**Hand-over after the visit to the chip maker's gas room**

They need an automatic gas cabinet: a ventilated cabinet holding two cylinders, which feeds one process tool without a break while an empty cylinder is changed. The gas is silane, in some cabinets ammonia. A leak must stay inside and be drawn off.

- **Volume and cost:** 200 a year, works cost under 25,000 euros each.
- **Room:** 750 mm wide, 750 deep over everything that sticks out, 2,500 high. Under 300 kg without cylinders. It arrives by crane.
- **Cylinders:** 40 L, 232 mm diameter, 1,150 high to the top of the neck, up to 100 kg full, 14.7 MPa. Neck 78 to 82 mm. The valve has a 60 mm lobed handwheel, a 0.3 mm flow restrictor and a W22-14 outlet, left hand for silane. One person rolls them in over a step of 30 mm at most.
- **Delivery:** 0.2 to 0.6 MPa and 10 standard L/min, until a silane cylinder is down to 3 MPa. The pressure is set without opening the whole front.
- **Exhaust:** 152 mm duct on top, 1,200 m³/h at most. A failed joint must stay under 1.4 % silane. Air enters the opening used for setting at 1.0 m/s on average, as their fire code asks.
- **Shut-down:** on any alarm, or loss of power, air or exhaust, gas is shut at the cylinder within 5 s. It never restarts by itself.
- **Opening a connection:** under 1 ppm of process gas left in the line.
- **Earthquake:** 0.8 g sideways, on four M12 anchors.
- **Site:** indoors, 10 to 35 °C. 100 V AC, nitrogen and compressed air at 0.6 MPa, sprinkler water by G1/2 at up to 1 MPa, a scrubber. Gas lines end in 1/4 inch face seals, male on our side.

Our works is a mid-size equipment builder with machining, sheet metal, welding, a clean room and an electrical shop. Outside suppliers cast, mould, forge, stamp, coat, wind springs and make circuit boards.

# The design

**What a leak asks of the box**

The cylinder's 0.3 mm restrictor sets the worst leak: about 200 L/min of silane at 14.7 MPa, or 3.3 L/s. To stay under 1.4 % I need more than 240 L/s of air. I draw 300 L/s (1,080 m³/h) and shut the gas off below 275 L/s, where the leak is thinned to 3.3/275 = 1.2 %. The same air has to feed the opening through which the pressure is set. That opening is 510 x 470 mm, 0.24 m². Three slotted intakes add 0.06 m², so 0.30 m³/s gives about 1.0 m/s.

Two cylinders go side by side, 306 mm apart. One behind the other would save width, but with the same room in front and behind the cabinet would be 159 + 538 + 209 = 906 mm deep against 750, and the rear cylinder could not come out first. The gas panels stand behind and above the cylinders.

The electrics need clean air of their own. Beside a 680 mm body the width limit leaves 70 mm, and the safety relay alone is 110 deep. So the control box sits on the roof, 300 high, which brings the whole to 2,200. All 35 lines between the two spaces pass one gas-tight transit.

The body is folded 3 mm mild steel, seam welded and powder coated. Stainless sheet would also do, but costs more. At 200 a year, laser and brake need no special dies, so every panel is drawn as a flat blank with straight bends. The floor's top lies 25 mm up: just enough for the scales, and low enough to roll over.

**Thirteen valves against 14.7 MPa**

Each side needs six valves: shut-off, isolation, outlet, purge and two vents. One more feeds the vacuum source. All must shut when anything fails, so a spring closes them and air opens them. Coils at the valves would put switching current in the gas space. Fifteen pilot solenoids therefore sit in the control box and send air down 4 mm tubes.

A valve is a stack of six 0.1 mm hard 301 foils pressed onto a PEEK seat. One 0.6 mm sheet would bend with six times the stress for the same 0.35 mm stroke. I estimate that full cylinder pressure lifts the foils with 940 N, so the spring shuts with 1,350 N. Opening, with friction, takes about 1,590 N. One piston at 0.55 MPa would need a 61 mm bore and over 66 mm outside, and the valves stand 65 apart to keep the trapped gas small. Two pistons in line, 44 and 47 mm, give 0.6 x 3,105 mm² = 1,860 N in a 52 mm housing, and 1,710 N at 0.55 MPa, where the air switch trips. That is only 7 % over an estimate, so the full stroke must be tested at 0.55.

Bought valves of this class, thirteen to a cabinet, would eat much of the cost aim. We need 2,600 a year, enough to turn and mill our own, with the foils stamped. The regulators are ours too. Valve bodies are milled from 316L and electropolished, with tube stubs for orbital welding. Past the cylinder, process gas meets only 316L, 304 springs, 301 foil, PEEK, PCTFE and FFKM.

The regulator's range spring reaches 577 N, less 10 N for the poppet's own spring, on about 730 mm² of diaphragm: 0.78 MPa with the cylinder nearly empty, and 0.70 with a full one. Backed off to 26 N, it gives 0.02 MPa at most. If its seat fails, a 0.35 mm orifice limits the flow and a relief valve opens at 1.0 MPa (34 N on 34 mm²) into a relief line that is separate from the vents.

**Changing a cylinder**

Silane can be judged by pressure. Ammonia cannot, since it holds its pressure until the liquid is gone. So each cylinder stands on a platform over four load cells, and saddle and strap stay 3 mm clear so that neither carries any weight.

Shutting only the panel would leave the connecting tube live. A spring-return vane actuator therefore turns the cylinder's own handwheel, 270° at 8 N m. It stands on two posts on a neck clamp, whose vee jaws centre on any neck from 78 to 82.

Before the joint is opened, nitrogen and vacuum take turns in the line. A pump would need a motor and care in a silane exhaust. A venturi has no moving part and runs on the nitrogen already there. Even at a poor 27 kPa, each cycle thins the gas by 600/27 = 22, so five ideal cycles pass 1 ppm. The controller is to run about twenty, because filters and dead ends empty slowly.

The door carries a hatch with a 400 mm square window; with the hatch open, both regulator knobs are reached. The door's sponge gasket pushes back with 4 kPa on 0.055 m², 220 N spread over 1.9 m of height, so one latch in the middle would let the ends gape. A lock bar with three hooks holds it. A 90° turn of the handle on a 20 mm crank lifts the bar 28 mm.

**What is bought, and how it goes together**

We buy load cells, hinges, the door closer, glass, transducers, filters, flow switches, detectors, vane actuators, face-seal fittings, the transit and the rail devices.

Body, door and box are welded with their cable tie points and coated. Exhaust fittings, scales and saddles go in. Gas panels are welded and leak tested in the clean room, then hung on cross rails with 2 mm of float; their screws are tightened after the unions. Next come headers and roof ports, the fitted door, the control box, the wired mounting plate and the transit. Cylinders are loaded on site, though the program's order has them in before the door. Two lifting posts through the control box take eye bolts above the centre of mass. At twice a 260 kg weight each carries 2.6 kN.

**Check against the brief**

- Size: met. 680 wide, 2,200 high, and 664 deep from the stop button to the cables behind. The rear intakes need 100 mm free behind the body, which makes 735 of the 750.
- Mass: estimated at 225 kg without cylinders; a fuller count gives 260. Under 300 either way, to be weighed. Lifting by crane: to be proof tested.
- Feeding without a break: either panel can feed the common outlet while the other is purged; the changeover is to be tested.
- Step: met, 25 mm.
- Cylinder fit: met for silane. The saddles leave 3 mm round 232, and the clamp takes necks of 78 to 82. An ammonia cabinet needs a right-hand nut.
- Delivery pressure: met by calculation for silane, up to 0.70 MPa from a full cylinder, and set through the hatch. At one setting it climbs by 45 N/730 mm² = 0.06 MPa as the cylinder falls to 3 MPa, so the knob must be turned back on the way if the tool can't take that. Ammonia misses 0.6 MPa in a cold room: at 10 °C its own vapour has only about 0.5 MPa gauge. At 20 °C it has about 0.75, but the cylinder's 0.3 mm restrictor then passes at most about 7 of the 10 L/min at 0.6 MPa, so a warmer room alone is no cure. A question to the buyer: will the tool take less ammonia, at a lower pressure? Flow at 3 MPa: to be tested.
- Exhaust: met, 1,080 of the 1,200 m³/h through a 152 mm collar. The 1,180 below lies within 2 % of the limit and is still to be proved on site.
- Leak dilution: calculated for the mixed exhaust, 1.2 % at the trip point, and 1.1 % at the higher one below, but not yet sure. The vent's 0.25 mm orifice is reckoned at 4 g/s; at that rate the cylinder's 0.3 mm would leak 5.8 g/s, or 4.3 L/s, just over 1.4 % even at 300 L/s. The restrictor's flow must be measured; above 0.014 x 300 = 4.2 L/s, the buyer must be asked for silane cylinders with a smaller one.
- Air speed: about 1.0 m/s at full exhaust, with no margin, and short at the trip, at 0.9, if the intake mats pass air freely. The exhaust must go up to 1,180 m³/h and the trip to 300 L/s, which keeps 0.30/0.30 = 1.0 m/s. To be measured on site with the hatch open and shut: the flow may neither pass 1,200 m³/h nor fall to the trip.
- Shut-down: 270° at 90°/s takes 3 s; to be tested. No restart by itself: met after a trip of the safety relay, which takes a reset and then a start on the touch panel. After lost pilot air it rests on the controller's program, to be tested. The air switch must therefore open the safety relay's circuit as well, in series with another contact, since all eight inputs are taken. To be tested: the 0.6 MPa supply must not dip to the switch's 0.55 when several valves open at once.
- 1 ppm: to be tested.
- Earthquake: sized for 120 kg per cylinder at 0.94 g, with an estimated 9.5 kN in a rear anchor, against the 0.8 g asked. To be confirmed by a stress calculation of body, saddles and anchors.
- Supplies and ports: met by a 100 to 240 V power supply, a 4 mm push-in for air, and on the roof five male 1/4 inch face seals and a G1/2 socket. The sprinkler's order must still name 1 MPa. Temperature: designed for 5 to 40 °C, to be tested.
- Cost: not costed against the 25,000 euros, which must be done before release. Mild steel, sheet work without special dies and our own valves and regulators serve it.

Weak spots, which I accept where no change is named:

- The foils work at an estimated 870 MPa of 1,350 at yield, and the regulator's diaphragm near 1,200 while its relief valve blows. Both need tests. The diaphragm must become two foils, each as thick as the present one, that share the pressure, and its set range be tested with them.
- Valve seats are staked in, so a worn one sends the panel back to us.
- The right regulator knob lies at the very edge of the hatch opening.
- Behind the touch panel only 1.5 mm of steel and two nylon cable glands close the gas space. The cover must be 3 mm like the body, and the glands metal.
- It is unproven that the control door's cable loop clears its stay over the full swing. It must be tried, and the loop retied if it touches.
- Unanchored, empty and with its doors open, the cabinet tips at 8°. Before a door is opened, straps from the two lifting eyes to the wall behind must hold it, and stay on until the anchors are tight. Whether that wall can bear the pull must be checked first.

The model that follows still shows the cabinet without these changes. Its release waits for the straps, the touch panel's cover and glands, the air switch, the diaphragm, the exhaust settings, the restrictor's flow, the cable loop, the earthquake calculation, the costing, the sprinkler's order and the tests named above. The question about ammonia holds up only the ammonia cabinets.

design.py (build123d, millimetres) builds the pieces and their assembly, and ends with product, the parts list, where each made piece names the folder of its shop programs. Its other words: bodies: what moves as one, the first standing still; joins: how the copies of a body hold; joints: a tree, each at 0 in the pose drawn; stops: copies that meet at the end of a range; loops: pins that close a linkage; followers: pushed along until they touch; springs: their two ends; order: each copy with the way it comes from, and how far; show: about six seconds of the product at work; stands: false if it is held, hung or bolted down; mounted: what a wall, door or bench holds; bends: pressed aside as the other moves; carries: the load of its use; yearly: how many are made in a year; spec: the ratings, loads, sizes and flows of such a product; drives: what moves each axis; tools: tool points with their payload; harnesses: wires and cables with their ends, holds and runs, cut to length. Part 1 of 8:

FILE: design.py
"""Automatic specialty gas cabinet for two cylinders, with changeover and vacuum-assisted purge.

x runs from the cabinet's middle, y back from the door's face, z up from the floor.
A piece on the door or on a gas panel has its own x to the right, y up and z toward the operator.
"""
import math
from contextlib import contextmanager

from build123d import *


# ---- Stock. Sheet is bent to an inside radius of one thickness.
WALL, SHEET, THIN = 3, 2, 1.5
SEAM = 0.2  # gap at a corner; corners and bend reliefs of body, pans and doors are welded shut, and drawn without the bead
WELD_LAND = 6  # room beside a fillet weld
DRILL_POINT = 140
PITCH = {3: 0.5, 4: 0.7, 5: 0.8, 6: 1, 8: 1.25, 12: 1.75}
CLEAR = {3: 3.4, 4: 4.5, 5: 5.5, 6: 6.6, 8: 9, 12: 14}
CAP_HEAD = {3: (5.5, 2.5), 4: (7, 3), 5: (8.5, 4), 6: (10, 5)}  # ISO 4762: head, key
BUTTON_HEAD = {3: (5.7, 1.65, 2), 4: (7.6, 2.2, 2.5), 5: (9.5, 2.75, 3), 6: (10.5, 3.3, 4)}  # ISO 7380: head, height, key
HEX_NUT = {3: (5.5, 2.4), 4: (7, 3.2), 5: (8, 4.7), 6: (10, 5.2), 8: (13, 6.8), 12: (18, 10.8)}  # across flats, height
STUD_FLANGE = 1  # ISO 13918 weld stud
WELD_NUT = {4: (9, 3.5), 10: (17, 8), 12: (19, 10)}  # DIN 929: across flats, height
STANDOFF_HOLE = {3: 4.2, 4: 7.1, 5: 7.1}  # self-clinching standoffs
CLINCH_HOLE, CLINCH_BODY = {4: 5.4, 5: 6.4, 6: 8.7}, {4: (7.9, 2), 5: (8.7, 2), 6: (11, 4)}  # self-clinching nuts
SPONGE, SPONGE_FITTED, SPONGE_STOP = 3, 2, 10  # flat gaskets, and the spacers in them on which the nuts clamp

# ---- Body
WIDTH, DEPTH, BODY_H = 680, 600, 1900
FRONT_Y = 40  # face of the door frame
INNER_W = WIDTH - 2 * WALL
CEILING = BODY_H - WALL
JAMB, REAR_LAP = 36, 25
BACK_W = INNER_W - 8
BACK_Y = DEPTH - 2 * WALL
SILL = 25
SIDE_PITCH = 306  # from the left cylinder and its panel to the right ones
SIDES = {"left": -SIDE_PITCH / 2, "right": SIDE_PITCH / 2}
CYLINDER_Y = 275
SCALE_PAN = (276, 324)
PAN_Y = CYLINDER_Y + (SCALE_PAN[1] - SCALE_PAN[0]) / 2
SCALE_LEAD, SCALE_LEAD_D = (60, 442), 12  # from each pan's middle toward the cabinet's
# An earthquake of 0.94 g, with 120 kg on each scale, sways the roof by 4.5 mm and pulls a rear anchor with 9.5 kN.
ANCHOR_PLATE, ANCHOR_T, ANCHOR_INSET, ANCHOR_ACCESS = 90, 8, 32, 32  # for the site's M12 anchors
ANCHOR_X, ANCHOR_YS = INNER_W / 2 - ANCHOR_INSET, (FRONT_Y + WALL + ANCHOR_INSET, BACK_Y - ANCHOR_INSET)
RAIL_H, RAIL_DEPTH = 40, 25
BOX_BOLTS = [(s * 295, 85) for s in (-1, 1)]  # M12
# Two posts hold the control box down at the rear, and take M12 eye bolts at its top, above the centre of mass: the cabinet hangs plumb.
# With twice its empty weight, each pulls with 2.6 kN and bends its plate with 50 MPa.
LIFT_X, LIFT_Y, LIFT_D, LIFT_STUD, LIFT_SOCKET, LIFT_TOMMY = 316, 275, 25, 25, 24, (8, 150)
LIFT_PLATE, LIFT_PLUG = (45, 100, 8), 12

# ---- Door
DOOR_W, DOOR_H, DOOR_DEPTH = 674, 1894, 33
DOOR_Z = BODY_H / 2
DOOR_TUBE, DOOR_TUBE_WALL, DOOR_TUBE_R = 30, 4, 5
STILE_X = DOOR_W / 2 - 2 * WALL - DOOR_TUBE / 2
STILE_L = DOOR_H - 4 * WALL
STILE_FACE = STILE_X - DOOR_TUBE / 2
DOOR_GASKET, DOOR_GASKET_Z = (632, 1871), 945.5
DOOR_GASKET_W, DOOR_GASKET_T = 11, 9.5  # squeezed by a quarter, it pushes with 220 N
DOOR_SWING = 110
# Continuous hinges: knuckle, leaf thickness, leaf width, length, knuckles, screw, screws' distance from the pin, screws
DOOR_HINGE = dict(knuckle=7, t=1.5, leaf=20, length=1860, knuckles=30, screw=5, row=13, screws=8)
HATCH_HINGE = dict(knuckle=5, t=1, leaf=15, length=480, knuckles=16, screw=3, row=9.5, screws=4)
BOX_HINGE = dict(knuckle=5, t=1, leaf=15, length=280, knuckles=10, screw=3, row=9.5, screws=3)
KNUCKLE_PLAY = 0.1
DOOR_AXIS = (-WIDTH / 2 + DOOR_HINGE["knuckle"] / 2, FRONT_Y - DOOR_HINGE["knuckle"] / 2)
CARD_AT, CARD_HOLDER, CARD_BEVEL, CARD_WINDOW, CARD = (-227, 1814), (85, 30, 5), 1, (58, 16), (64, 22, 1)
CARD_SLOT, CARD_SLOT_AT = (CARD[0] + 0.4, CARD[1] + 8, CARD[2] + 0.2), (0, 4)  # the card slides in from above

# ---- Door closer
CLOSER_AT, CLOSER = (-150, 95), (180, 45, 38)
CLOSER_FOOT, CLOSER_STUDS = (220, 5), (200, 26)
ARM_L, ARM_W, ARM_T, ARM_Z, ARM_PIN, ARM_PIN_L, PINION_D = 300, 20, 6, 1848, 10, 10, 14
TRACK_T, TRACK_Z, TRACK_END = 5, 1840, 20
TRACK_Y = WALL + DOOR_TUBE / 2


def track_place(angle):
    """x on the door at which the closer's pin runs when the door is open by this angle."""
    c, s = math.cos(math.radians(angle)), math.sin(math.radians(angle))
    x, y = CLOSER_AT[0] - DOOR_AXIS[0], CLOSER_AT[1] - DOOR_AXIS[1]
    return DOOR_AXIS[0] + x * c - y * s + math.sqrt(ARM_L**2 - (x * s + y * c + DOOR_AXIS[1] - TRACK_Y) ** 2)


TRACK_SHUT, TRACK_OPEN = track_place(0), track_place(DOOR_SWING)

# ---- Handle and three-point latch
HANDLE_X, HANDLE_Z, HANDLE_TURN = 241, 911, 90
ESCUTCHEON, ESCUTCHEON_RIM, ESCUTCHEON_DISH, ESCUTCHEON_BEVEL = (70, 80, 8), 5, 1.5, 1.5
ESCUTCHEON_SCREWS, ESCUTCHEON_THREAD, BOSS_D, BOSS_L = (52, 62), 4, 36, 14
WING_H, WING_HUB, WING_BEVEL = 16, 18, 1
CROSS_PIN = (3, 16)
WING_RIGHT, WING_LEFT = ((8, 37), (0, -8), (-21, -37)), ((-28, -33), (-11, -4), (-11, 37))  # three points on each flank
# Hooks, guides, crank pin and spindle are greased with PTFE grease, and latching then takes 2.4 N m.
SPINDLE_D, SPINDLE_SQUARE, HANDLE_BORE, SPINDLE_GRIP, END_PLAY = 12, 8, 10, 11, 0.2
CRANK_R, CRANK_T, CRANK_W, CRANK_PIN, CRANK_PIN_L, DETENT_R, DETENT_DEPTH = 20, 8, 22, 6, 16, 14, 2.25
PLUNGER_D, PLUNGER_L, PLUNGER_BALL, PLUNGER_PROUD = 8, 16, 4.5, 1.5  # holds 0.6 N m, against 0.15 from the raised bar's weight
CRANK_Y = BOSS_L + END_PLAY
SPINDLE_NECK, SPINDLE_END, END_THREAD = ESCUTCHEON[2] + END_PLAY, END_PLAY - CRANK_Y - CRANK_T, 9
CRANK_REACH = CRANK_R * math.cos(math.radians(HANDLE_TURN / 2))
BAR_STROKE = 2 * CRANK_R * math.sin(math.radians(HANDLE_TURN / 2))
SHOULDER_D, SHOULDER_L, SLIDE_PLAY = 6, 4, 0.3
BAR_X = STILE_FACE - (SHOULDER_L + WALL) / 2
BAR_W, BAR_ENDS, BAR_GUIDES = 22, (70, 1820), (125, 820, 1100, 1800)
KEEPER, KEEPER_X, KEEPER_TOPS = (38, 24, 4), 311, (200, 1000, 1740)
HOOK_Y, HOOK_NECK, HOOK_NOSE, HOOK_RAMP = 62, 20, 18, (4, 10)
DOOR_STOP_L, DOOR_STOP_PLAY = 38, 0.5  # a shoulder under the top hook stops the door on its keeper, short of the door switch
YOKE_H, YOKE_Y, YOKE_END, YOKE_RIB = 24, 25, 8, 18
SENSOR_D, SENSOR_L, SENSOR_NOSE, SENSOR_GAP, SENSOR_NUT = 8, 40, 9, 1, (13, 3)  # M8 inductive
SWITCH_BRACKET = (50, 24, 30)

# ---- Hatch
HATCH_W, HATCH_H, HATCH_Z, HATCH_GAP = 542, 492, 1482, 5.5
HATCH_T = 4
HATCH_BACK = WALL - HATCH_HINGE["knuckle"]
HATCH_AXIS = (-HATCH_W / 2 - HATCH_HINGE["knuckle"] / 2, WALL - HATCH_HINGE["knuckle"] / 2)
SEAT_LAP = 10  # seat rings behind the skin
HATCH_CLEAR, HATCH_CLEAR_X, HATCH_GASKET_T = (510, 470), 7, 7  # soft sponge, squeezed by 2
VIEW, VIEW_R, VIEW_X = 400, 20, -25
PANE, PANE_T, MESH_COUNT, MESH_WIRE = 416, 6.35, 15, 0.45
GLAZING_T, GLAZING_RIM, GLAZING_FITTED = 1.6, 3, 9  # rubber channel, squeezed by a sixth
GLAZING_H = PANE_T + 2 * GLAZING_T
REBATE = PANE + 2 * (GLAZING_RIM + 1)
GLAZING_RAIL, GLAZING_STILE = 12, 9  # bars welded round the pane: they stiffen the hatch, and stop the retainer
RETAINER = (REBATE + 2 * GLAZING_STILE, REBATE + 2 * GLAZING_RAIL)
PANE_SCREW_XS = (-195, -65, 65, 195)
LATCH_X, LATCH_RISE, LATCH = 243, 10, (30, 62, 8)
LATCH_BARREL, LATCH_FLATS, LATCH_PLUG, LATCH_CAM = 19, 16, 13, (34, 22, 4)
LATCH_RAMP = (9, 3.4)
LATCH_GRIP = HATCH_T + HATCH_HINGE["knuckle"] + WALL
HATCH_SWITCH_X = 272  # behind the tip of the cam
HATCH_STOP_TAB, HATCH_STOP_DROP, HATCH_STOP_SCREW = 16, 40, 4  # a screw's head on a tab of the seat stops the hatch, short of its switch
HATCH_STOP = (HATCH_CLEAR_X + (HATCH_CLEAR[0] - HATCH_STOP_TAB) / 2, -HATCH_STOP_DROP)
HATCH_STOP_PLAY = WALL - HATCH_STOP_SCREW - HATCH_BACK
# A damped gas spring under the window pulls the hatch shut with 80 N: 2 N m on the gasket, and 5 N m at the most.
PULL_NEAR, PULL_L, PULL_STROKE = 60, 220, 110  # its fixed eye from the hinge, and from the hatch's eye
PULL_TUBE, PULL_ROD, PULL_EYE = 19, 6, (30, 14, 3)

# ---- Touch panel
SCREEN_Z = 1012
SURROUND, SURROUND_GAP = (372, 278), 4.5
BEZEL, BEZEL_STEP, DISPLAY = (317, 243, 8), (255, 185), (213, 160)
SCREEN_CUT, SCREEN_BACK = (302, 228), 52
SCREEN_CLAMPS, SCREEN_CLAMP, SCREEN_HOOK, HOOK_LIP = (200, 235), (14, 8, 16), (8, 3, 10), (8, 1.5, 2)
SCREEN_CLEAR, SCREEN_STUDS = (320, 248), [(s * 177, z) for s in (-1, 1) for z in (-110, 0, 110)]
COVER, COVER_LIP = (332, 262, 62), 20
SURROUND_BACK = WALL - SPONGE_FITTED
COVER_Y = 2 * WALL + SPONGE_FITTED
COVER_GLANDS, COVER_GLAND_BACK = (-80, -48), 28  # supply and data, from the middle; before the back
SOCKET_BAY, SUPPLY_SOCKET = (75, 70, 24), (10.6, 15.4, 8)  # in the touch panel's back, open toward the glands; 2 poles at 5.08

# ---- Intake register
GRILLE_Z, GRILLE, GRILLE_BEVEL, GRILLE_OPEN, GRILLE_SCREWS = 203, (350, 210, 10), 1.5, (312, 164), (326, 180)
SLOT, SLOT_PITCH, SLOT_COUNT = (12, 70), (25, 84), (12, 2)
SHUTTER, SHUTTER_X = (310, 166), -1
KNOB_D, KNOB_H, KNOB_NECK, KNOB_THREAD, KNOB_TURNS = 16, 10, 9, 7, 6
FILTER_MAT, FILTER_WINDOW = (310, 200, 20), (94, 144)
CAGE = (346, FILTER_MAT[1] + 2 * THIN, FILTER_MAT[2] + THIN)
REAR_INTAKE_ZS = (GRILLE_Z, 635)  # the same slots and mat twice in the back wall, which stands 100 clear of the building's

# ---- Control box
BOX_H, BOX_BACK = 300, 350
BOX_Z = BODY_H + BOX_H / 2
BOX_FLOOR = BODY_H + SHEET
BOX_OPEN, BOX_COLLAR = (616, 260), 33
LID_GASKET_W, LID_GASKET_T, LID_GASKET_OUT = 8, 6, 4
LID_H, LID_DEPTH, LID_RETURN = 290, 39, 18
LID_Z = BODY_H + BOX_H - LID_H / 2
LID_AXIS = (-WIDTH / 2 + BOX_HINGE["knuckle"] / 2, FRONT_Y - BOX_HINGE["knuckle"] / 2)
LID_SCREWS, LID_SCREW_TURNS, SPACER_D, SPACER_WALL = [(320, LID_Z + s * 107) for s in (-1, 1)], 7, 10, 2
BUTTON_X, BUTTON_Z, BUTTON_HOLE, BUTTON_BARREL = 245, 2006, 22.3, 22  # IEC 60947-5-1
BUTTON_COLLAR, BUTTON_STEM, BUTTON_BEHIND = (32, 11), 18, 13
STOP_HEAD, STOP_RISE, STOP_TRAVEL = (42, 17), 35, 5
RESET_HEAD, RESET_RISE, RESET_TRAVEL = (26, 6), 21, 4
CONTACTS, CONTACT_CLAMPS = (30, 38, 34), (14, 26)
LAMP_X, LAMP_Z, LAMP, LENS, LENS_PITCH = 147, 2045, (32, 50, 3), (27, 19, 2), 25
LAMP_CUT, LAMP_BEHIND, LAMP_CLAMPS = (28, 46), 40, 7
GEAR_PLATE, GEAR_Y, GEAR_SCREWS = (600, 245), 330, (570, 220)
DIN_Z, DIN_L, DIN_W, DIN_HAT, DIN_H, DIN_T = 2105, 560, 35, 27, 7.5, 1  # EN 60715
DIN_SCREWS, DIN_FOOT = (-270, 0, 270), 5
DEVICES = {  # x, width, height, depth
    "Earth terminal": (-260, 8.2, 70, 47), "Breaker": (-235, 36, 85, 72), "Power supply": (-185, 40, 90, 100), "Safety relay": (-135, 22.5, 100, 110),
    "Controller": (-60, 110, 100, 75), "Digital module": (30, 70, 100, 75), "Analogue module": (87.5, 45, 100, 75),
    "Weighing module": (132.5, 45, 100, 75), "Seismic switch": (180, 35, 90, 65), "Plus block": (215, 20, 48, 47), "Minus block": (235, 20, 48, 47)}
TERMINAL, TERMINAL_X, TERMINALS, END_COVER, END_STOP = (5.2, 48, 47), 247.6, 4, 2.2, (9.5, 50, 35)
FIELD_AT, FIELD_L, FIELD_SCREWS = (84, 1962), 220, (-80, 80)  # a second rail behind the transit, for the sensors' terminals
FIELD_BLOCK, FIELD_COUNT, CHANNELS, CHANNEL_PITCH = (48, 48, 45), 4, 8, 6
LEVELS, LEVEL_PITCH = ("screen", "0V", "24V", "A", "B"), 6  # a channel's front clamps, from below; A and B lead through to its top
PLUG_AT, PLUG_L, PLUG_SCREWS, PLUG_BLOCK, PLUG_SOCKET = (-238, FIELD_AT[1]), 76, (-20, 20), (54, 48, 45), (47, 11.4, 6)  # for the control door's plug
CLAMPS = {  # tiers, and the clamps on the side toward the trunking and on the other, from the left
    "Earth terminal": (2, ["3", "4"], ["1", "2"]), "Breaker": (1, ["2", "4"], ["1", "3"]), "Power supply": (1, ["PE", "L", "N"], ["V+", "V-"]),
    "Safety relay": (3, ["T1", "T2", "X1", *[f"S{n}" for n in range(1, 9)], "Y1"], ["A1", "A2", "13", "14", "23", "24"]),
    "Controller": (2, [*[f"Q{n}" for n in range(1, 11)], "C10", "L+", "M", *[f"I{n}" for n in range(1, 15)]], []),
    "Digital module": (3, [*[f"Q{n}" for n in range(1, 17)], "M2", "M", "L+", *[f"I{n}" for n in range(1, 17)]], []),
    "Analogue module": (2, ["L+", "M", *[f"I{n}" for n in range(1, 9)]], []), "Weighing module": (2, ["L+", "M"], []), "Seismic switch": (2, ["L+", "M", "11", "12"], []),
    "Plus block": (4, [str(n) for n in range(1, 17)], []), "Minus block": (4, [str(n) for n in range(1, 17)], []), "Terminal": (1, ["1"], ["2"]),
    "Sensor terminals": (3, [name for n in range(1, CHANNELS + 1) for name in (f"{n}A", f"{n}B", f"{n}{'-+'[n % 2]}")], []),
    "Door socket": (2, [str(n) for n in range(1, 13)], [])}
ENTRY_D, ENTRY_DEPTH, TIER_PITCH = 3.6, 4, 6
DATA_SOCKET, DATA_SOCKET_X, SCALE_SOCKET, SCALE_SOCKET_XS = (11.9, 6.85, 13), 40, (20.4, 11.4, 6), (-11, 11)  # RJ45 to IEC 60603-7, and 5 poles at 3.81
TRUNK, TRUNK_Z, TRUNK_PITCH, TRUNK_SLOT, TRUNK_SCREWS = (550, 40, 60), 2020, 10, 7, (-245, 245)
BOARD, BOARD_R, BOARD_AT, BOARD_SCREWS, BOARD_LIFT = (160, 60, 1.6), 2, (-115, 1962), (150, 50), 8
BOARD_SUPPLY, BOARD_SIGNALS, SOCKET_Y, SOCKET_PITCH, POLE_PITCH = (-60, 20), (0, 16), -17, 8, 2  # connectors
# The transit is bolted to the roof itself on a graphite gasket, and the box's floor is cut clear of it. A rubber module is squeezed round each line.
TRANSIT_Y, TRANSIT, TRANSIT_WALL, TRANSIT_PITCH, TRANSIT_GRID = 204, (106, 70, 40), 5, 12, (8, 5)
TRANSIT_FLANGE, TRANSIT_GASKET, TRANSIT_STUDS = (140, 104, 4), 2, (124, 88)
STATIONS, STATION_PITCH, MANIFOLD, MANIFOLD_Y = 15, 16, (270, 33, 30), 116
GALLERY_DEPTH, GALLERY_Z, OUTLET_Z, AIR_HOLE, AIR_PORT, AIR_THREAD = 20, 13, 20, 2, 5, 6
MANIFOLD_SCREWS, MANIFOLD_SCREW_DEPTH, MANIFOLD_Z = 256, 8, BODY_H + 8
SOLENOID, SOLENOID_COIL, SOLENOID_SCREWS, SOLENOID_THREAD = (15, 30, 11), (15, 15, 42), 22, 6.5
AIR_SWITCH = (16, 38)
REAR_Z, MAINS_X, SIGNAL_X, AIR_X = 1960, -316, 316, -316  # entries in the box's back
AIR_Z, GAUGE_LEAD_Z, DETECTOR_LEAD_Z = 1925, 2010, 2050
BUZZER_AT, BUZZER, BUZZER_BEHIND = (-319, 2120), (29, 10), 36
GLAND_D, GLAND_AF, MAINS_GLAND_D, MAINS_GLAND_AF = 12, 15, 16, 20
GLAND_TAIL, GLAND_SEAL = 8, (8, 20)

# ---- Slotted stays, which stop hatch and control door before their hinges bind
STAY_W, STAY_NEAR, STAY_LUG, STAY_BRACKET, STAY_EDGE = 16, 85, (90, 37, 5), (40, 29, 28), 10
STAY_FAR, LID_LUG_W = {"hatch": 270, "control door": 410}, 300  # the slots' ends; the lug on the control door is a rib
STAYS = {  # hinge's axis; for the lug and for the bracket, the distance from the hinge and the y of the face that it stands on; height
    "hatch": (HATCH_AXIS, (118, HATCH_BACK), (220, 2 * WALL), HATCH_Z + RETAINER[1] / 2),
    "control door": (LID_AXIS, (195, WALL), (280, FRONT_Y + SHEET), BOX_Z + 118)}


def stay_pins(name):
    """Where the stay turns on its door, and where its slot runs on the fixed pin."""
    (x, _), (near, door), (far, wall), z = STAYS[name]
    return Vector(x + near, door + STAY_LUG[1] - STAY_EDGE, z), Vector(x + far, wall + STAY_BRACKET[1] - STAY_EDGE, z)


def stay_swing(name):
    """The angle at which the slot ends."""
    pivot, pin = [p - Vector(*STAYS[name][0], p.Z) for p in stay_pins(name)]
    spread = math.acos((pivot.length**2 + pin.length**2 - STAY_FAR[name] ** 2) / (2 * pivot.length * pin.length))
    return round(math.degrees(spread + math.atan2(pivot.Y, pivot.X) - math.atan2(pin.Y, pin.X)), 1)


# ---- Exhaust and roof fittings
COLLAR_AT, COLLAR_D, COLLAR_H = (150, 480), 152, 300
DAMPER_Z, DAMPER_D, DAMPER_SHAFT, DAMPER_FLAT, DAMPER_SCREWS = 2120, 144, 8, 2.5, 80
BUSH_D, BUSH_SPIGOT, BUSH_L, BUSH_NOSE, BUSH_BORE = 16, 12, 8, 2, 8.2
DAMPER_HUB, HUB_GRIP, QUADRANT_BORE, DAMPER_TURN = (16, 22), 12, 10, 90
QUADRANT_R, QUADRANT_W, QUADRANT_LEVER, QUADRANT_THREAD, QUADRANT_TURNS = 40, 22, 60, 12, 10
DAMPER_SPAN = COLLAR_D / 2 + BUSH_L
DAMPER_END, DAMPER_THREAD = -DAMPER_SPAN - 14, 16
# All air leaves past the gas detector's probe, which samples across the whole collar.
DETECTOR_Z, DETECTOR, DETECTOR_HEX, PROBE, PROBE_HOLES = 2015, (56, 78), (27, 8), (12, 160), (3, 30, 5)
SAMPLE_D, SAMPLE_L, SAMPLE_SPIGOT = 30, 20, 24
# The flame detector looks down from the front left corner; both cylinder connections, the panels and their unions lie in its 120 degrees.
FLAME_AT, FLAME_HEAD, FLAME_STEM, FLAME_STUDS, FLAME_TILT, FLAME_AIM = (-225, 175), (56, 65), (16, 30), 80, 32, 45
HEAT_AT, HEAT_HEAD, HEAT_STUDS = (150, 375), (30, 30), 46
# The gauge reads the drop from the cabinet into the collar's sharp mouth, which goes with the flow alone: about 460 Pa at 0.30 m3/s, and 390 at the trip,
# which is set on site against a measured flow. The tap lies 190 before the damper's axis, so that closing the damper can only lower the reading.
GAUGE_AT, GAUGE, GAUGE_STUDS = (300, 460), (64, 44, 70), 80
FLOW_TAP_Z, FLOW_TAP_D, FLOW_TAP_SPIGOT = 1930, 12, 8
FOOT_T = 3
PORT_PLATE_AT, PORT_PLATE, PORT_SCREWS = (-145, 450), (370, 170), (350, 150)
PORT_ACCESS, SPRINKLER_AT = 36, (-90, 395)
WATER_D, WATER_PITCH, WATER_CORE, WATER_DEPTH, SOCKET_D, SOCKET_L = 20.955, 1.814, 19.1, 15, 28, 36  # G1/2, ISO 228

# ---- Scales, saddles and cylinders
PLATFORM, PLATFORM_T, PLATFORM_GAP = 248, 8, 2
CELL_GRID, CELL_D, CELL_FOOT, CELL_STUDS, CELL_LEAD_Z, CELL_HOLE = (196, 218), 30, (54, 4), 42, 9, 6.5
# Four shoulder screws stand clear of the platform and catch it if it lifts: 120 kg on a side edge pulls two of them with 75 N each.
HOLD_GRID, HOLD_Z, HOLD_HOLE, HOLD_SINK, HOLD_PLAY = (120, 224), 16, 7.5, 12, 0.5
HOLD_FLOOR = HOLD_Z + SHOULDER_L - HOLD_PLAY - SILL
CYLINDER_D, CYLINDER_H, CYLINDER_WALL, NECK_D, NECK_H = 232, 1150, 5.5, 80, 30
CYLINDER_TOP = SILL + CYLINDER_H
SADDLE_ZS, SADDLE_DEPTH, SADDLE_H, SADDLE_T, SADDLE_SCREWS = (400, 900), 137, 50, 4, 160
SADDLE_D = CYLINDER_D + 6  # saddle and strap stand 3 clear of the cylinder, so that all its weight is on the scale
STRAP_W, STRAP_T, STRAP_SCREW_Y, STRAP_TAIL, STRAP_DROP = 38, 2, 135, 25, 28
BUCKLE = (56, 48, 12)
TAP_BODY, TAP_H, TAP_STEM, TAP_BONNET, TAP_SPINDLE, TAP_COLLAR = 32, 62, 28, (30, 76), 8, 14
OUTLET_H, OUTLET_REACH, OUTLET_D, OUTLET_PITCH = 45, 38, 22, 1.814  # JIS B 8246 W22-14, left hand for silane; a cabinet for ammonia has the right-hand nut
WHEEL_D, WHEEL_Z, WHEEL_T, SCALLOP_D, SCALLOP_R = 60, 80, 12, 12, 33
CONNECTOR_GASKET, NIPPLE_HEAD, NIPPLE_NECK, NIPPLE_L = 1.5, (18, 6), 11, 36
CONNECTOR_AF, CONNECTOR_REACH, CONNECTOR_BACK, CONNECTOR_THREAD, CONNECTOR_CORE = 28, 13, 11, 15, 20.2
CONNECTOR_NOTCH = (30, 1.5)  # marks a left-hand thread
# The clamp's jaws are 90 degree vees, which centre on any neck from 78 to 82; with 2 N m on its wing screws it holds 50 N m.
CLAMP_W, CLAMP_DEPTH, CLAMP_T, CLAMP_SLIT, CLAMP_EAR, CLAMP_SCREWS, CLAMP_RING = 168, 87, 20, 6, 12, 152, 120
CLAMP_Z, JAW_SPAN, JAW_R, WING_SCREW_L = -25, 86, 10, 30
POST_AF, POST_R, POST_STUD, POST_THREAD, POST_TOP = 19, 75, 8, 14, 24
# Three fingers lie in the scallops of the wheel's rim and centre the head, whose ring floats by 4 on the posts until two knurled nuts clamp it.
# The head goes on and comes off unwound. Its lever then turns the actuator on the ring, with 60 N, until an index plunger drops in:
# the spring now ends on the valve's seat with 8 N m, short of its own stop by the windup. Only then does the shut sensor see its flag, and allow a start.
DRIVE_D, DRIVE_Z, DRIVE_T, DRIVE_SQUARE, DRIVE_PIN, FINGER_R = 110, 99, 5, 8, (10, 20), 32.3
FLAG_R, FLAG_ANGLE, FLAG_SCREW, WHEEL_TURN, WINDUP = 49, 45, 6, 270, 30
RING_D, RING_BORE, RING_T, RING_EAR, RING_FLOAT, RING_WINDOW, POST_WASHER = 132, 60, 5, 32, 4, 17, (8.4, 24, 2)
SWIVEL_D, SWIVEL_R, SWIVEL_ANGLES = 114, 47.5, (15, 135, 255)
LEVER_L, LEVER_W, LEVER_ANGLE, LEVER_GRIP, INDEX_R, INDEX_HOLE = 160, 24, -45, (60, 1.5), 72, 6
INDEX_D, INDEX_PIN, INDEX_TRAVEL, INDEX_THREAD, INDEX_HEX, INDEX_KNOB, INDEX_NUT, INDEX_GAP = 10, 5, 5, 17, (13, 6), (21, 20), (16, 5), 0.5
HEAD_Z = DRIVE_Z + DRIVE_T + FLAG_SCREW + SENSOR_GAP + SENSOR_NOSE
PARK_AT, PARK_HOOK, PARK_FOOT, PARK_TIP = (175, 1500), (55, 7, 4), (15, 40), 6  # the head hangs here while a cylinder is changed
RING_Z = HEAD_Z - RING_T
POST_L = RING_Z - CLAMP_Z - CLAMP_T
VANE_D, VANE_H, VANE_SHAFT, VANE_SCREWS, VANE_PORT = 80, 100, 12, 48, 20  # vane and spring case
VANE_BEARING, VANE_ROTOR = 12, 20
VANE_END = DRIVE_Z + END_PLAY - HEAD_Z - WALL

# ---- Gas lines: 1/4 inch tube, weld ends and 1/4 face seals
TUBE_D, TUBE_BORE, TUBE_BEND, PIGTAIL_BEND, STUB = 6.35, 4.35, 15, 25, 6
SEAL_THREAD, SEAL_PITCH, SEAL_BORE, BEAD_D, BEAD_H = 14.29, 1.411, 4.6, 7.85, 0.4  # 9/16-18
SEAL_NOSE, SEAL_NOSE_L, SEAL_HEX_AT, SEAL_HEX, MALE_L = 12.2, 4.8, 15.7, (15.9, 6.3), 28
GLAND_HEAD, GLAND_NECK, GLAND_L = 12.65, 8.9, 15
NUT_AF, NUT_L, NUT_REACH, NUT_BORE = 19.05, 20.6, 12.7, 9.1
GASKET_D, GASKET_BORE, GASKET_T = 11.9, 5.6, 0.7
BULKHEAD_L, BULKHEAD_NUT = 36, 4
UNION = GASKET_T + GLAND_L
TEE, TEE_BODY = 12, 11
VENT_DROP, FILTER_L, FLOW_SWITCH_L, NIPPLE_TUBE, FILTER_D, REED = 80, 58, 72, 30, 19, 24
# The vent's orifice passes 4 g/s of silane from 14.7 MPa: the header stays under 0.6 MPa absolute, less than the venturi's nitrogen.
RESTRICTOR_D, RESTRICTOR_L, ORIFICE, ORIFICE_Z = 10, 24, (0.25, 0.8), 3.5

# ---- Gas panels
FLOW_Y = 455  # plane of the tubes
BLOCK, BLOCK_BACK, BLOCK_TOP, BLOCK_STEP, BLOCK_SCREW, BLOCK_THREAD, PASSAGE = 32, 12, 19, 8, 10, 6.5, 4.3
PORT = BLOCK / 2 + STUB
BLOCK_SPACER = (4.3, 10, 12)  # spanner room behind the unions
REGULATOR_FOOT, FOOT_SCREWS = (100, 40), 84  # screwed on from the front
PANEL_Y = FLOW_Y + BLOCK_BACK + BLOCK_SPACER[2]
RAIL_Y = PANEL_Y + WALL
COLUMN = 84  # regulator, right of its cylinder
VALVE_PITCH, PURGE_U, LOW_VENT_U, HIGH_VENT_U = 65, -137, -100, 32.5  # from the regulator
REGULATOR_Z, REGULATOR_L = 1496, 94
REGULATOR_KNOB, KNOB_Z, KNOB_TOP, KNOB_CAP = 50, 84, 112, (26, 5)
HIGH_Z = REGULATOR_Z - REGULATOR_L / 2 - UNION - PORT
LOW_Z = REGULATOR_Z + REGULATOR_L / 2 + UNION + PORT
ELBOW = 22
ELBOW_SCREW = [(0, -6)]  # below the end of the gas passage
ELBOW_PORT = ELBOW / 2 + STUB
SENSOR_Z = HIGH_Z - PORT - NIPPLE_TUBE - ELBOW_PORT
SHUTOFF_Z = HIGH_Z - 2 * PORT - FLOW_SWITCH_L
RISER_TOP = LOW_Z + VALVE_PITCH + PORT
VENT_RISER_FOOT, VENT_RISER_ZS, VENT_RISER_OUT = HIGH_Z + PORT + RESTRICTOR_L, (1510, 1555, 1605, 1640), 22  # it passes in front of the relief valve
TRANSDUCER_D, TRANSDUCER_L = 22, 48
PANEL_W, PANEL_H, PANEL_U, PANEL_Z = 244, 450, -37, 1470
PANEL_SCREWS, PANEL_SCREW_U = (167, 424), -34.5  # a key reaches the upper ones between two unions
PANEL_HOLE, THICK_WASHER = 10, (6.4, 17, 3)  # a plate floats by 2 each way until its unions are made up
CLIP_ZS, CLIP = (1568, 1645), (16, 12)
SERVICE_X, SERVICE_W, DRIVE_GAS_X, VENTURI_X = -278, 92, -300, -250
SERVICE_Z = LOW_Z - VENT_DROP
DUCT_X, DUCT_W, DUCT_SPACER, DUCT_SPACER_D = 48, 55, 55, 10
DUCT_DEPTH = DUCT_SPACER + THIN
DUCT_SLOTS, DUCT_SLOT = (1541, 1440, 1368, 1300), (42, 26)
LANE_X, LANE_Y, SLOT_LANE_X = 15.5, 465, 9  # each panel's loom keeps to its side of the duct and of the slots

# ---- Headers and venturi
HEADER_FOOT = RISER_TOP + MALE_L + UNION
PORT_PLATE_Z = BODY_H + SPONGE_FITTED
PORT_BEAD = PORT_PLATE_Z + WALL - BULKHEAD_L
HEADER_TOP = PORT_BEAD - UNION
HEADER_Z = HEADER_TOP - FILTER_L - UNION - MALE_L - TEE
VENT_Z = HEADER_FOOT + VENT_DROP + TEE
PORTS = {"process": (-20, 405), "purge": (-150, 500), "vent": (VENTURI_X, FLOW_Y), "venturi": (DRIVE_GAS_X, FLOW_Y), "relief": (SIDES["left"] + COLUMN + VALVE_PITCH, 500)}
RELIEF_CROSS_Z, RELIEF_Z = 1765, 1805  # the left arm crosses between purge header and vent header
VENT_XS = [x + COLUMN + u for x in SIDES.values() for u in (LOW_VENT_U, HIGH_VENT_U)]
VENTURI_L, VENTURI_BORE, VENTURI_D, VENTURI_SPIGOT = 30, 10, 14, 5
# The nozzle widens behind its throat, and a cone gathers the supersonic jet into the mixing throat: 0.59 MPa of nitrogen draws the header down to about 15 kPa absolute.
JET_GAP, JET, THROAT = 1, [(1.6, 0.5), (1, 3), (1, 4), (PASSAGE, 4.6)], [(2.4, 0.5), (2.1, 2.5), (2.1, 14.5), (PASSAGE, 31.5)]  # corners of the bores: diameter, z
JUMPER_RISE, JUMPER_REACH = 35, 60  # an expansion bend in the venturi's nitrogen line
PIGTAIL_X, PIGTAIL_Y, PIGTAIL_LOOP, PIGTAIL_PITCH, PIGTAIL_TURNS = -125, 132, 90, 12, 3  # an outlet 10 too high or low bends it with 60 to 130 MPa

# ---- Diaphragm valve, spring to shut; heights from the plane of the tubes
# A button presses six domed foils onto the seat; when pilot air lifts it, they follow it and stand 0.2 off the seat, which opens 4 mm2.
# Gas under the foils lifts with 940 N at 14.7 MPa and 1020 N at 16; the spring, ground to load within 3 %, shuts with 1350 N.
# The greased rings take 160 N at the most. Full lift then needs 1590 N; pilot air gives 1860 N, and 1710 N where its switch trips.
# A purge stroke takes the foils to 700 MPa, full pressure to 870 and the proof test at 22 MPa to 1000, of 1350 at yield.
# The spring presses the seat's land with 64 MPa, a little over half of what PEEK bears.
STROKE, DOME = 0.35, 0.4
VALVE_PORT, SIDE_PORT, SIDE_PORT_R = 3, 2.5, 5.5
SIDE_PASSAGE, TEE_PASSAGE = SIDE_PORT_R - SIDE_PORT / 2 - 0.1, 0.5  # how far short of the axis their drills end
SEAT_D, SEAT_LAND, SEAT_Z, SEAT_TOP, SEAT_DISH, PRESS = 7, 6, 5, 8.1, 0.08, 0.04
STAKE_LIP, STAKE_GROOVE = (0.3, 0.6), (7.7, 0.5, 0.32)  # a ring punch closes the pocket over the seat, and coins the seat to its height from the ledge
CHAMBER_D, CHAMBER_Z, LEDGE_D, LEDGE_Z = 15, 7.5, 17, 8
CAVITY_THREAD, FINE_PITCH, CAVITY_THREAD_Z = 18, 1, 10
DIAPHRAGM_D, DIAPHRAGM_T, PLIES, BONNET_RELIEF, BONNET_KNEE, NOSE_Z = 16.8, 0.1, 6, 0.25, (14, 0.06), 11.5
BONNET_Z = LEDGE_Z + PLIES * DIAPHRAGM_T
CROWN_D, CROWN_R, ROD_FOOT, CROWN_SPIGOT = 7.8, 30, 11, (4, 4)  # the button
ACTUATOR_D, ACTUATOR_FLATS, NECK_Z, HOUSING_Z, HOUSING_FLOOR = 52, 24, 20, 31, 36
LOWER_BORE, DIVIDER_BORE, UPPER_BORE, ROD_BORE, RUNNING = 44, 46.5, 47, 8, 0.08
PISTON_T, DIVIDER_T, AIR_GAP, ROD_THREAD, ROD_HOLE = 5.5, 6, 2.5, (6, 9), 2.5
LOWER_PISTON_Z = HOUSING_FLOOR + AIR_GAP
DIVIDER_Z = LOWER_PISTON_Z + PISTON_T + 2
UPPER_PISTON_Z = DIVIDER_Z + DIVIDER_T + AIR_GAP
SPRING_D, SPRING_WIRE, SPRING_FITTED, SPRING_FREE, SPRING_COILS = 34, 5.5, 38.5, 50.2, 3.5
SPRING_Z = UPPER_PISTON_Z + PISTON_T
SPRING_TOP = SPRING_Z + SPRING_FITTED
CAP_Z = SPRING_Z + STROKE  # its skirt stops the lift
BORE_TOP, HOUSING_TOP, CAP_THREAD, CAP_BORE, CAP_TOP, CAP_PINS = 65.5, 82, 49, 37, 111, (3, 4, 28)  # nearly four turns of the cap's thread still hold when the spring is slack
SHIM_T = 0.5  # picked in steps of 0.05 on the assembled valve, to set its stroke
CAP_SHOULDER = HOUSING_TOP + SHIM_T
GUIDE_D, GUIDE_TOP, GUIDE_FLATS = SPRING_D - 2 * SPRING_WIRE - 2, SPRING_TOP - 2, (17, 8)
ROD_STEP, ROD_TOP, ROD_RING_ZS = 83, 104, (33.5, 49, 101.5)
PISTON_CORD, ROD_CORD, SQUEEZE, SEAL_LEAD = 2, 1.5, 0.2, 30
PISTON_SQUEEZE, DIVIDER_SQUEEZE = 0.125, 0.25
BREATHER, LEAK_PORT, LEAK_PORT_Z, HOUSING_VENT_Z, CAP_VENT_Z = 1.5, 3, 25, DIVIDER_Z - 2, HOUSING_TOP + 5
ROD_VENT_ZS = [z - BREATHER for z in (LOWER_PISTON_Z, UPPER_PISTON_Z)]
PILOT_MPA, PILOT_TUBE = 0.6, 4
PUSH_IN_D, PUSH_IN_H, PUSH_ELBOW_H, PUSH_ELBOW_REACH = 10, 16.5, 12, 18.5

# ---- Diaphragm regulator with a free poppet, its knob backed off; heights from the plane of the tubes
# The range spring pushes the poppet open. Outlet pressure on the diaphragm's 730 mm2 lifts the hub off it, and the plate then stops on the bonnet.
# The poppet bears only its own spring's 10 N and up to 56 N from the cylinder, which press 1.8 mm2 of PEEK with 37 MPa. It opens 0.8 mm2 (Cv 0.04).
# Seven turns load the range spring from 26 to 577 N: 0.70 MPa from a full cylinder, and 0.78 from an empty one.
# The adjusting screw's thread and tip, and the bonnet nut, are greased with PTFE grease; the knob then takes 1 N m.
# At 0.7 MPa the diaphragm works between 500 MPa, shut, and 790, wide open; with the relief valve blowing it reaches about 1200, of 1350 at yield.
REGULATOR_BLOCK, REGULATOR_THREAD, REGULATOR_PITCH = 50, 48, 1.5
MEMBRANE_D, MEMBRANE_T, MEMBRANE_Z, MEMBRANE_FLAT, WAVES, WAVE_H = 43.5, 0.2, 17, 20, 2, 0.8
BOWL_D, BOWL_Z, BOWL_OUTLET, WELL_D, WELL_Z = 40, 15, 14, 5.4, -8
LIMITER_D, LIMITER_Y = 0.35, 3.7  # an orifice at the end of the inlet, wider than the cylinder's own, holds a failed seat to 6.5 g/s
RIM_BEAD, RIM_GROOVE = 40.7, (1.5, 0.3)  # 80 N m on the nut seats the diaphragm on this bead with 200 MPa
RETAINER_Z, SEAT_PORT, SEAT_CONE = 8.2, 1.6, 2.2
RETAINER_THREAD, RETAINER_BORES, RETAINER_SLOT = 12, ((3.5, 9.5), (7, BOWL_Z)), (2, 1.5)
POPPET_SQUARE, POPPET_GUIDE, POPPET_FOOT, POPPET_SPIGOT, POPPET_STEM, POPPET_TIP, POPPET_LIFT = 4, 5.3, -2.5, (2.8, 2), 1.2, 9, 0.25
POPPET_SPRING = (4.4, 0.6, 4, 7.5)  # outside, wire, coils, free length
HUB_NOSE, HUB_Z, HUB_NECK, HUB_FLANGE, HUB_FLATS, HUB_LAND, HUB_SPIGOT, HUB_THREAD = 2.5, 11, 5, 10, 9, (7, 0.3), (6, 33), 9
RANGE_D, RANGE_WIRE, RANGE_FITTED, RANGE_FREE, RANGE_COILS, RANGE_Z = 25, 3.8, 43.5, 44, 4.25, 22
RANGE_TOP = RANGE_Z + RANGE_FITTED
RANGE_PLATE, RANGE_PLATE_T, RANGE_SPIGOT, OVERTRAVEL = 30, 3, (RANGE_D - 2 * RANGE_WIRE - 1, 4), 0.2
CASE_FOOT, CASE_BORE, CASE_CEILING, CASE_BARREL, CASE_NECK = 26, 27.5, 71, (33, 75), 20
CASE_NUT_AF, CASE_NUT_Z, CASE_NUT_TOP = 55, BLOCK_STEP + 2 * REGULATOR_PITCH, 31
ADJUSTER_D, ADJUSTER_TIP, ADJUSTER_COLLAR, ADJUSTER_SQUARE, ADJUSTER_TURNS = 12, (5, 2), (16, 2), (7, 8), 7
ADJUSTER_FOOT = CASE_CEILING - ADJUSTER_COLLAR[1] - ADJUSTER_TIP[1]
KNOB_WEB = KNOB_Z + ADJUSTER_TURNS * REGULATOR_PITCH  # meets the bonnet at the highest setting
KNOB_FLOOR = KNOB_WEB + ADJUSTER_SQUARE[1] + END_PLAY
KNOB_SKIRT, KNOB_WELL, KNOB_CAP_Z, FLUTE_D, FLUTE_DEPTH, FLUTES = 35, 22, 108, 10, 2, 8

# ---- Check and relief valve: a poppet in a union, flow along z
# On the O-ring's 34 mm2 the light spring gives way at 11 kPa, the heavy one at 1.0 MPa, of which the highest delivery pressure is 78 %.
# The relief valves have a full-bore line and a roof port of their own, and hold a failed regulator's outlet to 1.35 MPa.
CHECK_L = VALVE_PITCH - PORT - TEE
CHECK_COLLAR, CHECK_FLATS, CHECK_THREAD, CHECK_RIM, CHECK_LAND, CHECK_GASKET = (19, 11), 17, 17, 19, (12, 12.8, 0.3), 0.5
CHECK_BORE, CHECK_SEAT, CHECK_WELL, CHECK_CEILING, CHECK_LIFT = 10, 7, 7, 21, 1
CHECK_FACE = CHECK_RIM + CHECK_GASKET
CHECK_HEAD, CHECK_NUT_AF, CHECK_NUT_THREAD = (15.8, 22.5), 20, (13, 19.5)
DISC_FLATS, DISC_FLOOR, DISC_WINDOW, DISC_RING = 9, 12.5, (3, 11.5), (4, 1.5)
DISC_NOSE, DISC_LIP, DISC_GROOVE, DISC_HOLLOW, DISC_NECK = 6.8, 5, (7.4, 9), 9.8, (8.6, 12)
CHECK_FITTED = CHECK_CEILING - DISC_FLOOR

CHECK_SPRINGS = {"Check spring": (6.6, 0.5, 7, 9.6), "Relief spring": (6.6, 1, 4, 11.2)}  # outside, wire, coils, free length

# ---- Wiring
DOOR_EARTH, ROOF_EARTH, LID_EARTH = (-267, 1237), (-235, 290), (-120, 2085)  # studs
BODY_EARTH, BODY_EARTH_WINDOW, BOX_EARTHS, WALL_EARTH = (-60, 190), (56, 30), ((-150, 260), (-60, 275)), (200, 2150)
EARTH_WASHER, LUG_T = (6.4, 11, 0.7), 0.8
BRIDGE, BRIDGE_ARCH = (24, 6, 1), (10, 5)  # strip; span and height of its arch
TONGUE_W, TIE_SLOT, TIE_WEB = 18, (6, 3), 4
TIE_HEIGHTS = {"Tie bridge": BRIDGE_ARCH[1], "Tie tongue": 60, "Panel tongue": 90}
MAST_X, MAST_H, MAST_FOOT, MAST_SCREWS, MAST_TIE_Z, HEAD_ELBOW_TURN = 22, 85, 31, ((-3, 0), (7, 0)), 77, -50  # on a cylinder's actuator
JUNCTION, JUNCTION_STUDS, JUNCTION_LEADS = (50, 40, 11), 64, 24
BUZZER_CLAMPS, GAUGE_LEAD_Y, DETECTOR_SOCKET = 10, GAUGE_AT[1], (12, 64, 10)  # M12: diameter, place on the axis, height
TRANSDUCER_SOCKET = (8, 7)  # M8


# ======== Features, used inside a BuildPart ========
MIDDLE = ((0, 0),)


def grid(dx, dy, nx=2, ny=2, at=(0, 0)):
    return [(at[0] + (i - (nx - 1) / 2) * dx, at[1] + (j - (ny - 1) / 2) * dy) for j in range(ny) for i in range(nx)]


def polar(r, *angles):
    return [(r * math.cos(math.radians(a)), r * math.sin(math.radians(a))) for a in angles]


def grown(size, by):
    return size[0] + 2 * by, size[1] + 2 * by


def pad(size, z0, z1, at=MIDDLE, r=0, on=Plane.XY, mode=Mode.ADD):
    with BuildSketch(on.offset(z0)) as outline:
        with Locations(*at):
            RectangleRounded(size[0], size[1], r) if r else Rectangle(size[0], size[1])
    extrude(outline.sketch, amount=z1 - z0, dir=on.z_dir, mode=mode)


def pocket(size, z0, z1, at=MIDDLE, r=0, on=Plane.XY):
    pad(size, z0, z1, at, r, on, Mode.SUBTRACT)


def boss(d, z0, z1, at=MIDDLE, on=Plane.XY, mode=Mode.ADD):
    with BuildSketch(on.offset(z0)) as outline:
        with Locations(*at):
            Circle(d / 2)
    extrude(outline.sketch, amount=z1 - z0, dir=on.z_dir, mode=mode)


def drill(d, z0, z1, at=MIDDLE, on=Plane.XY):
    boss(d, z0, z1, at, on, Mode.SUBTRACT)


def tap(d, face, depth, at=MIDDLE, on=Plane.XY):
    """A blind thread; its core hole runs three pitches further. A negative depth goes down."""
    drill(d, face, face + depth, at, on)
    drill(d - PITCH[d], face, face + depth + math.copysign(3 * PITCH[d], depth), at, on)


def slot(length, width, z0, z1, at=MIDDLE, angle=0, mode=Mode.SUBTRACT):
    with BuildSketch(Plane.XY.offset(z0)) as outline:
        with Locations(*at):
            SlotOverall(length, width, rotation=angle)
    extrude(outline.sketch, amount=z1 - z0, dir=(0, 0, 1), mode=mode)


def arc_slot(d, r, starts, turn, z0, z1):
    """Slots about the origin, in each of which a pin of d runs from its angle through this turn, and meets both ends."""
    play = math.copysign(math.degrees(SLIDE_PLAY / 2 / r), turn)
    with BuildSketch(Plane.XY.offset(z0)) as outline:
        for start in starts:
            with BuildLine(mode=Mode.PRIVATE):
                middle = CenterArc((0, 0), r, start + play, turn - 2 * play)
            SlotArc(middle, d + SLIDE_PLAY)
    extrude(outline.sketch, amount=z1 - z0, dir=(0, 0, 1), mode=Mode.SUBTRACT)


def hexagon(flats, z0, z1, mode=Mode.ADD):
    with BuildSketch(Plane.XY.offset(z0)) as outline:
        RegularPolygon(flats / 2, 6, major_radius=False)
    extrude(outline.sketch, amount=z1 - z0, dir=(0, 0, 1), mode=mode)


def revolved(points, mode=Mode.ADD, at=(0, 0)):
    """A closed outline of (radius, z) turned about an upright axis."""
    with BuildSketch(Plane((*at, 0), x_dir=(1, 0, 0), z_dir=(0, -1, 0))) as outline:
        Polygon(*points, align=None)
    revolve(outline.sketch, Axis((*at, 0), (0, 0, 1)), mode=mode)


def turned(z, *steps, mode=Mode.ADD):
    """Steps of (diameter, up to z), from z upward."""
    points = [(0, z)]
    for d, top in steps:
        points += [(d / 2, z), (d / 2, top)]
        z = top
    revolved([*points, (0, z)], mode)


def bored(z, *steps):
    turned(z, *steps, mode=Mode.SUBTRACT)


def bevel(part, size, *circles):
    """Chamfers round edges, each given as (diameter, z)."""
    rims = part.edges().filter_by(GeomType.CIRCLE)
    chamfer([e for e in rims if any(math.dist((2 * e.radius, e.arc_center.Z), circle) < 0.001 for circle in circles)], size)


def lead_in_mouth(d, depth=1):
    return d + 2 * abs(depth) * math.tan(math.radians(SEAL_LEAD))


def lead_in(d, mouth, depth):
    """The cone that takes an O-ring into a bore. A negative depth goes down."""
    revolved([(0, mouth), (lead_in_mouth(d, depth) / 2, mouth), (d / 2, mouth + depth), (0, mouth + depth)], Mode.SUBTRACT)


def relief(d, shoulder, pitch=None):
    """The step (diameter, up to z) of the undercut above a shoulder at which a male thread ends."""
    pitch = pitch or PITCH[d]
    return d - 1.5 * pitch, shoulder + max(2 * pitch, 1.5)


def ring_groove(bore, cord, z, squeeze=SQUEEZE):
    """The groove of an O-ring that seals in this bore."""
    root, half = bore / 2 - cord * (1 - squeeze), cord * 0.65
    revolved([(root, z - half), (bore / 2 + 1, z - half), (bore / 2 + 1, z + half), (root, z + half)], Mode.SUBTRACT)


def foil(start, crests, rim, t):
    """Pressed foil: its underside runs level from (radius, z), in tangent arcs through the crests, and flat to the rim."""
    with BuildSketch(Plane.XZ) as outline:
        with BuildLine():
            for face in (Vector(), Vector(0, t)):
                here, way = face + start, Vector(1, 0)
                for crest in crests:
                    span = Line(here, face + crest) if way.get_angle(face + crest - here) < 0.01 else TangentArc(here, face + crest, tangent=way)
                    here, way = span @ 1, span % 1
                Line(here, (rim, here.Y))
            for r, z in (start, (rim, crests[-1][1])):
                Line((r, z), (r, z + t))
        make_face()
    revolve(outline.sketch, Axis.Z)


def folded(path, t, length, on=Plane.XZ):
    """Sheet bent at right angles. path follows one face, and the metal lies on its right; it runs length / 2 to each side of the plane."""
    points = [Vector(p) for p in path]
    ways = [(b - a).normalized() for a, b in zip(points, points[1:])]
    rights = [Vector(), *(Vector(w.Y, -w.X) * t for w in ways), Vector()]
    others = [p + a + b for p, a, b in zip(points, rights, rights[1:])]
    with BuildSketch(on) as section:
        with BuildLine():
            Polyline(*points, *others[::-1], close=True)
        make_face()
        for p, q, a, b in zip(points[1:], others[1:], ways, ways[1:]):
            outside, inside = (p, q) if a.cross(b).Z < 0 else (q, p)
            fillet(section.vertices().sort_by_distance(outside)[0], 2 * t)
            fillet(section.vertices().sort_by_distance(inside)[0], t)
    extrude(section.sketch, amount=length / 2, both=True)


def channel(width, depth):
    return [(-width / 2, -depth), (-width / 2, 0), (width / 2, 0), (width / 2, -depth)]


def hat(width, depth, lip, t):
    return [(-width / 2 - lip, t - depth), *channel(width, depth - t), (width / 2 + lip, t - depth)]


def pan(w, h, depth, t, across=None):
    """A tray with its outer face on z = 0 and four flanges folded down; without across, all four reach the corners."""
    folded(across or channel(w, depth), t, h - 4 * t)
    folded(channel(h, depth), t, w - 4 * t, Plane.YZ)
    pad((w - 2 * t - 2 * SEAM, t), -depth, -2 * t, grid(0, h - t, 1, 2))
    if not across:
        pad((t, h - 2 * t - 2 * SEAM), -depth, -2 * t, grid(w - t, 0, 2, 1))


def deck(back, flange):
    """Roof or floor between the side walls, its top on z = 0, with a flange folded down between the jambs."""
    span, front = WIDTH - 2 * JAMB - 2 * SEAM, FRONT_Y + WALL
    pad((INNER_W, back - front), -WALL, 0, [(0, (front + back) / 2)], WALL)
    pocket((span + 2 * WALL, 4 * WALL), -WALL, 0, [(0, front)])  # bend relief
    folded([(FRONT_Y, -flange), (FRONT_Y, 0), (front + 3 * WALL, 0)], WALL, span, Plane.YZ)


def top_edges(part):
    return part.faces().sort_by(Axis.Z)[-1].outer_wire().edges()


def bottom_edges(part):
    return part.faces().sort_by(Axis.Z)[0].outer_wire().edges()


def seal_bead(on=Plane.XY):
    with Locations(on.offset(2 * BEAD_H)):
        Torus(BEAD_D / 2, 2 * BEAD_H)


def male_end(length, on=Plane.XY):
    """Face seal 1/4 male: the bead's crest lies on the plane, nose and thread behind it."""
    boss(SEAL_NOSE, BEAD_H, SEAL_NOSE_L, on=on)
    boss(SEAL_THREAD, SEAL_NOSE_L, length, on=on)
    seal_bead(on)


def weld_port(at, angle, start, reach=PORT):
    """A weld end 6.35 on a block's side, with its passage drilled in as far as start."""
    on = Plane((*at, 0), x_dir=(0, 0, -1), z_dir=(*polar(1, angle)[0], 0))
    boss(TUBE_D, reach - STUB, reach, on=on)
    drill(PASSAGE, start, reach, on=on)


def front_port():
    boss(TUBE_D, BLOCK_STEP, BLOCK_STEP + STUB)
    drill(PASSAGE, 0, BLOCK_STEP + STUB)
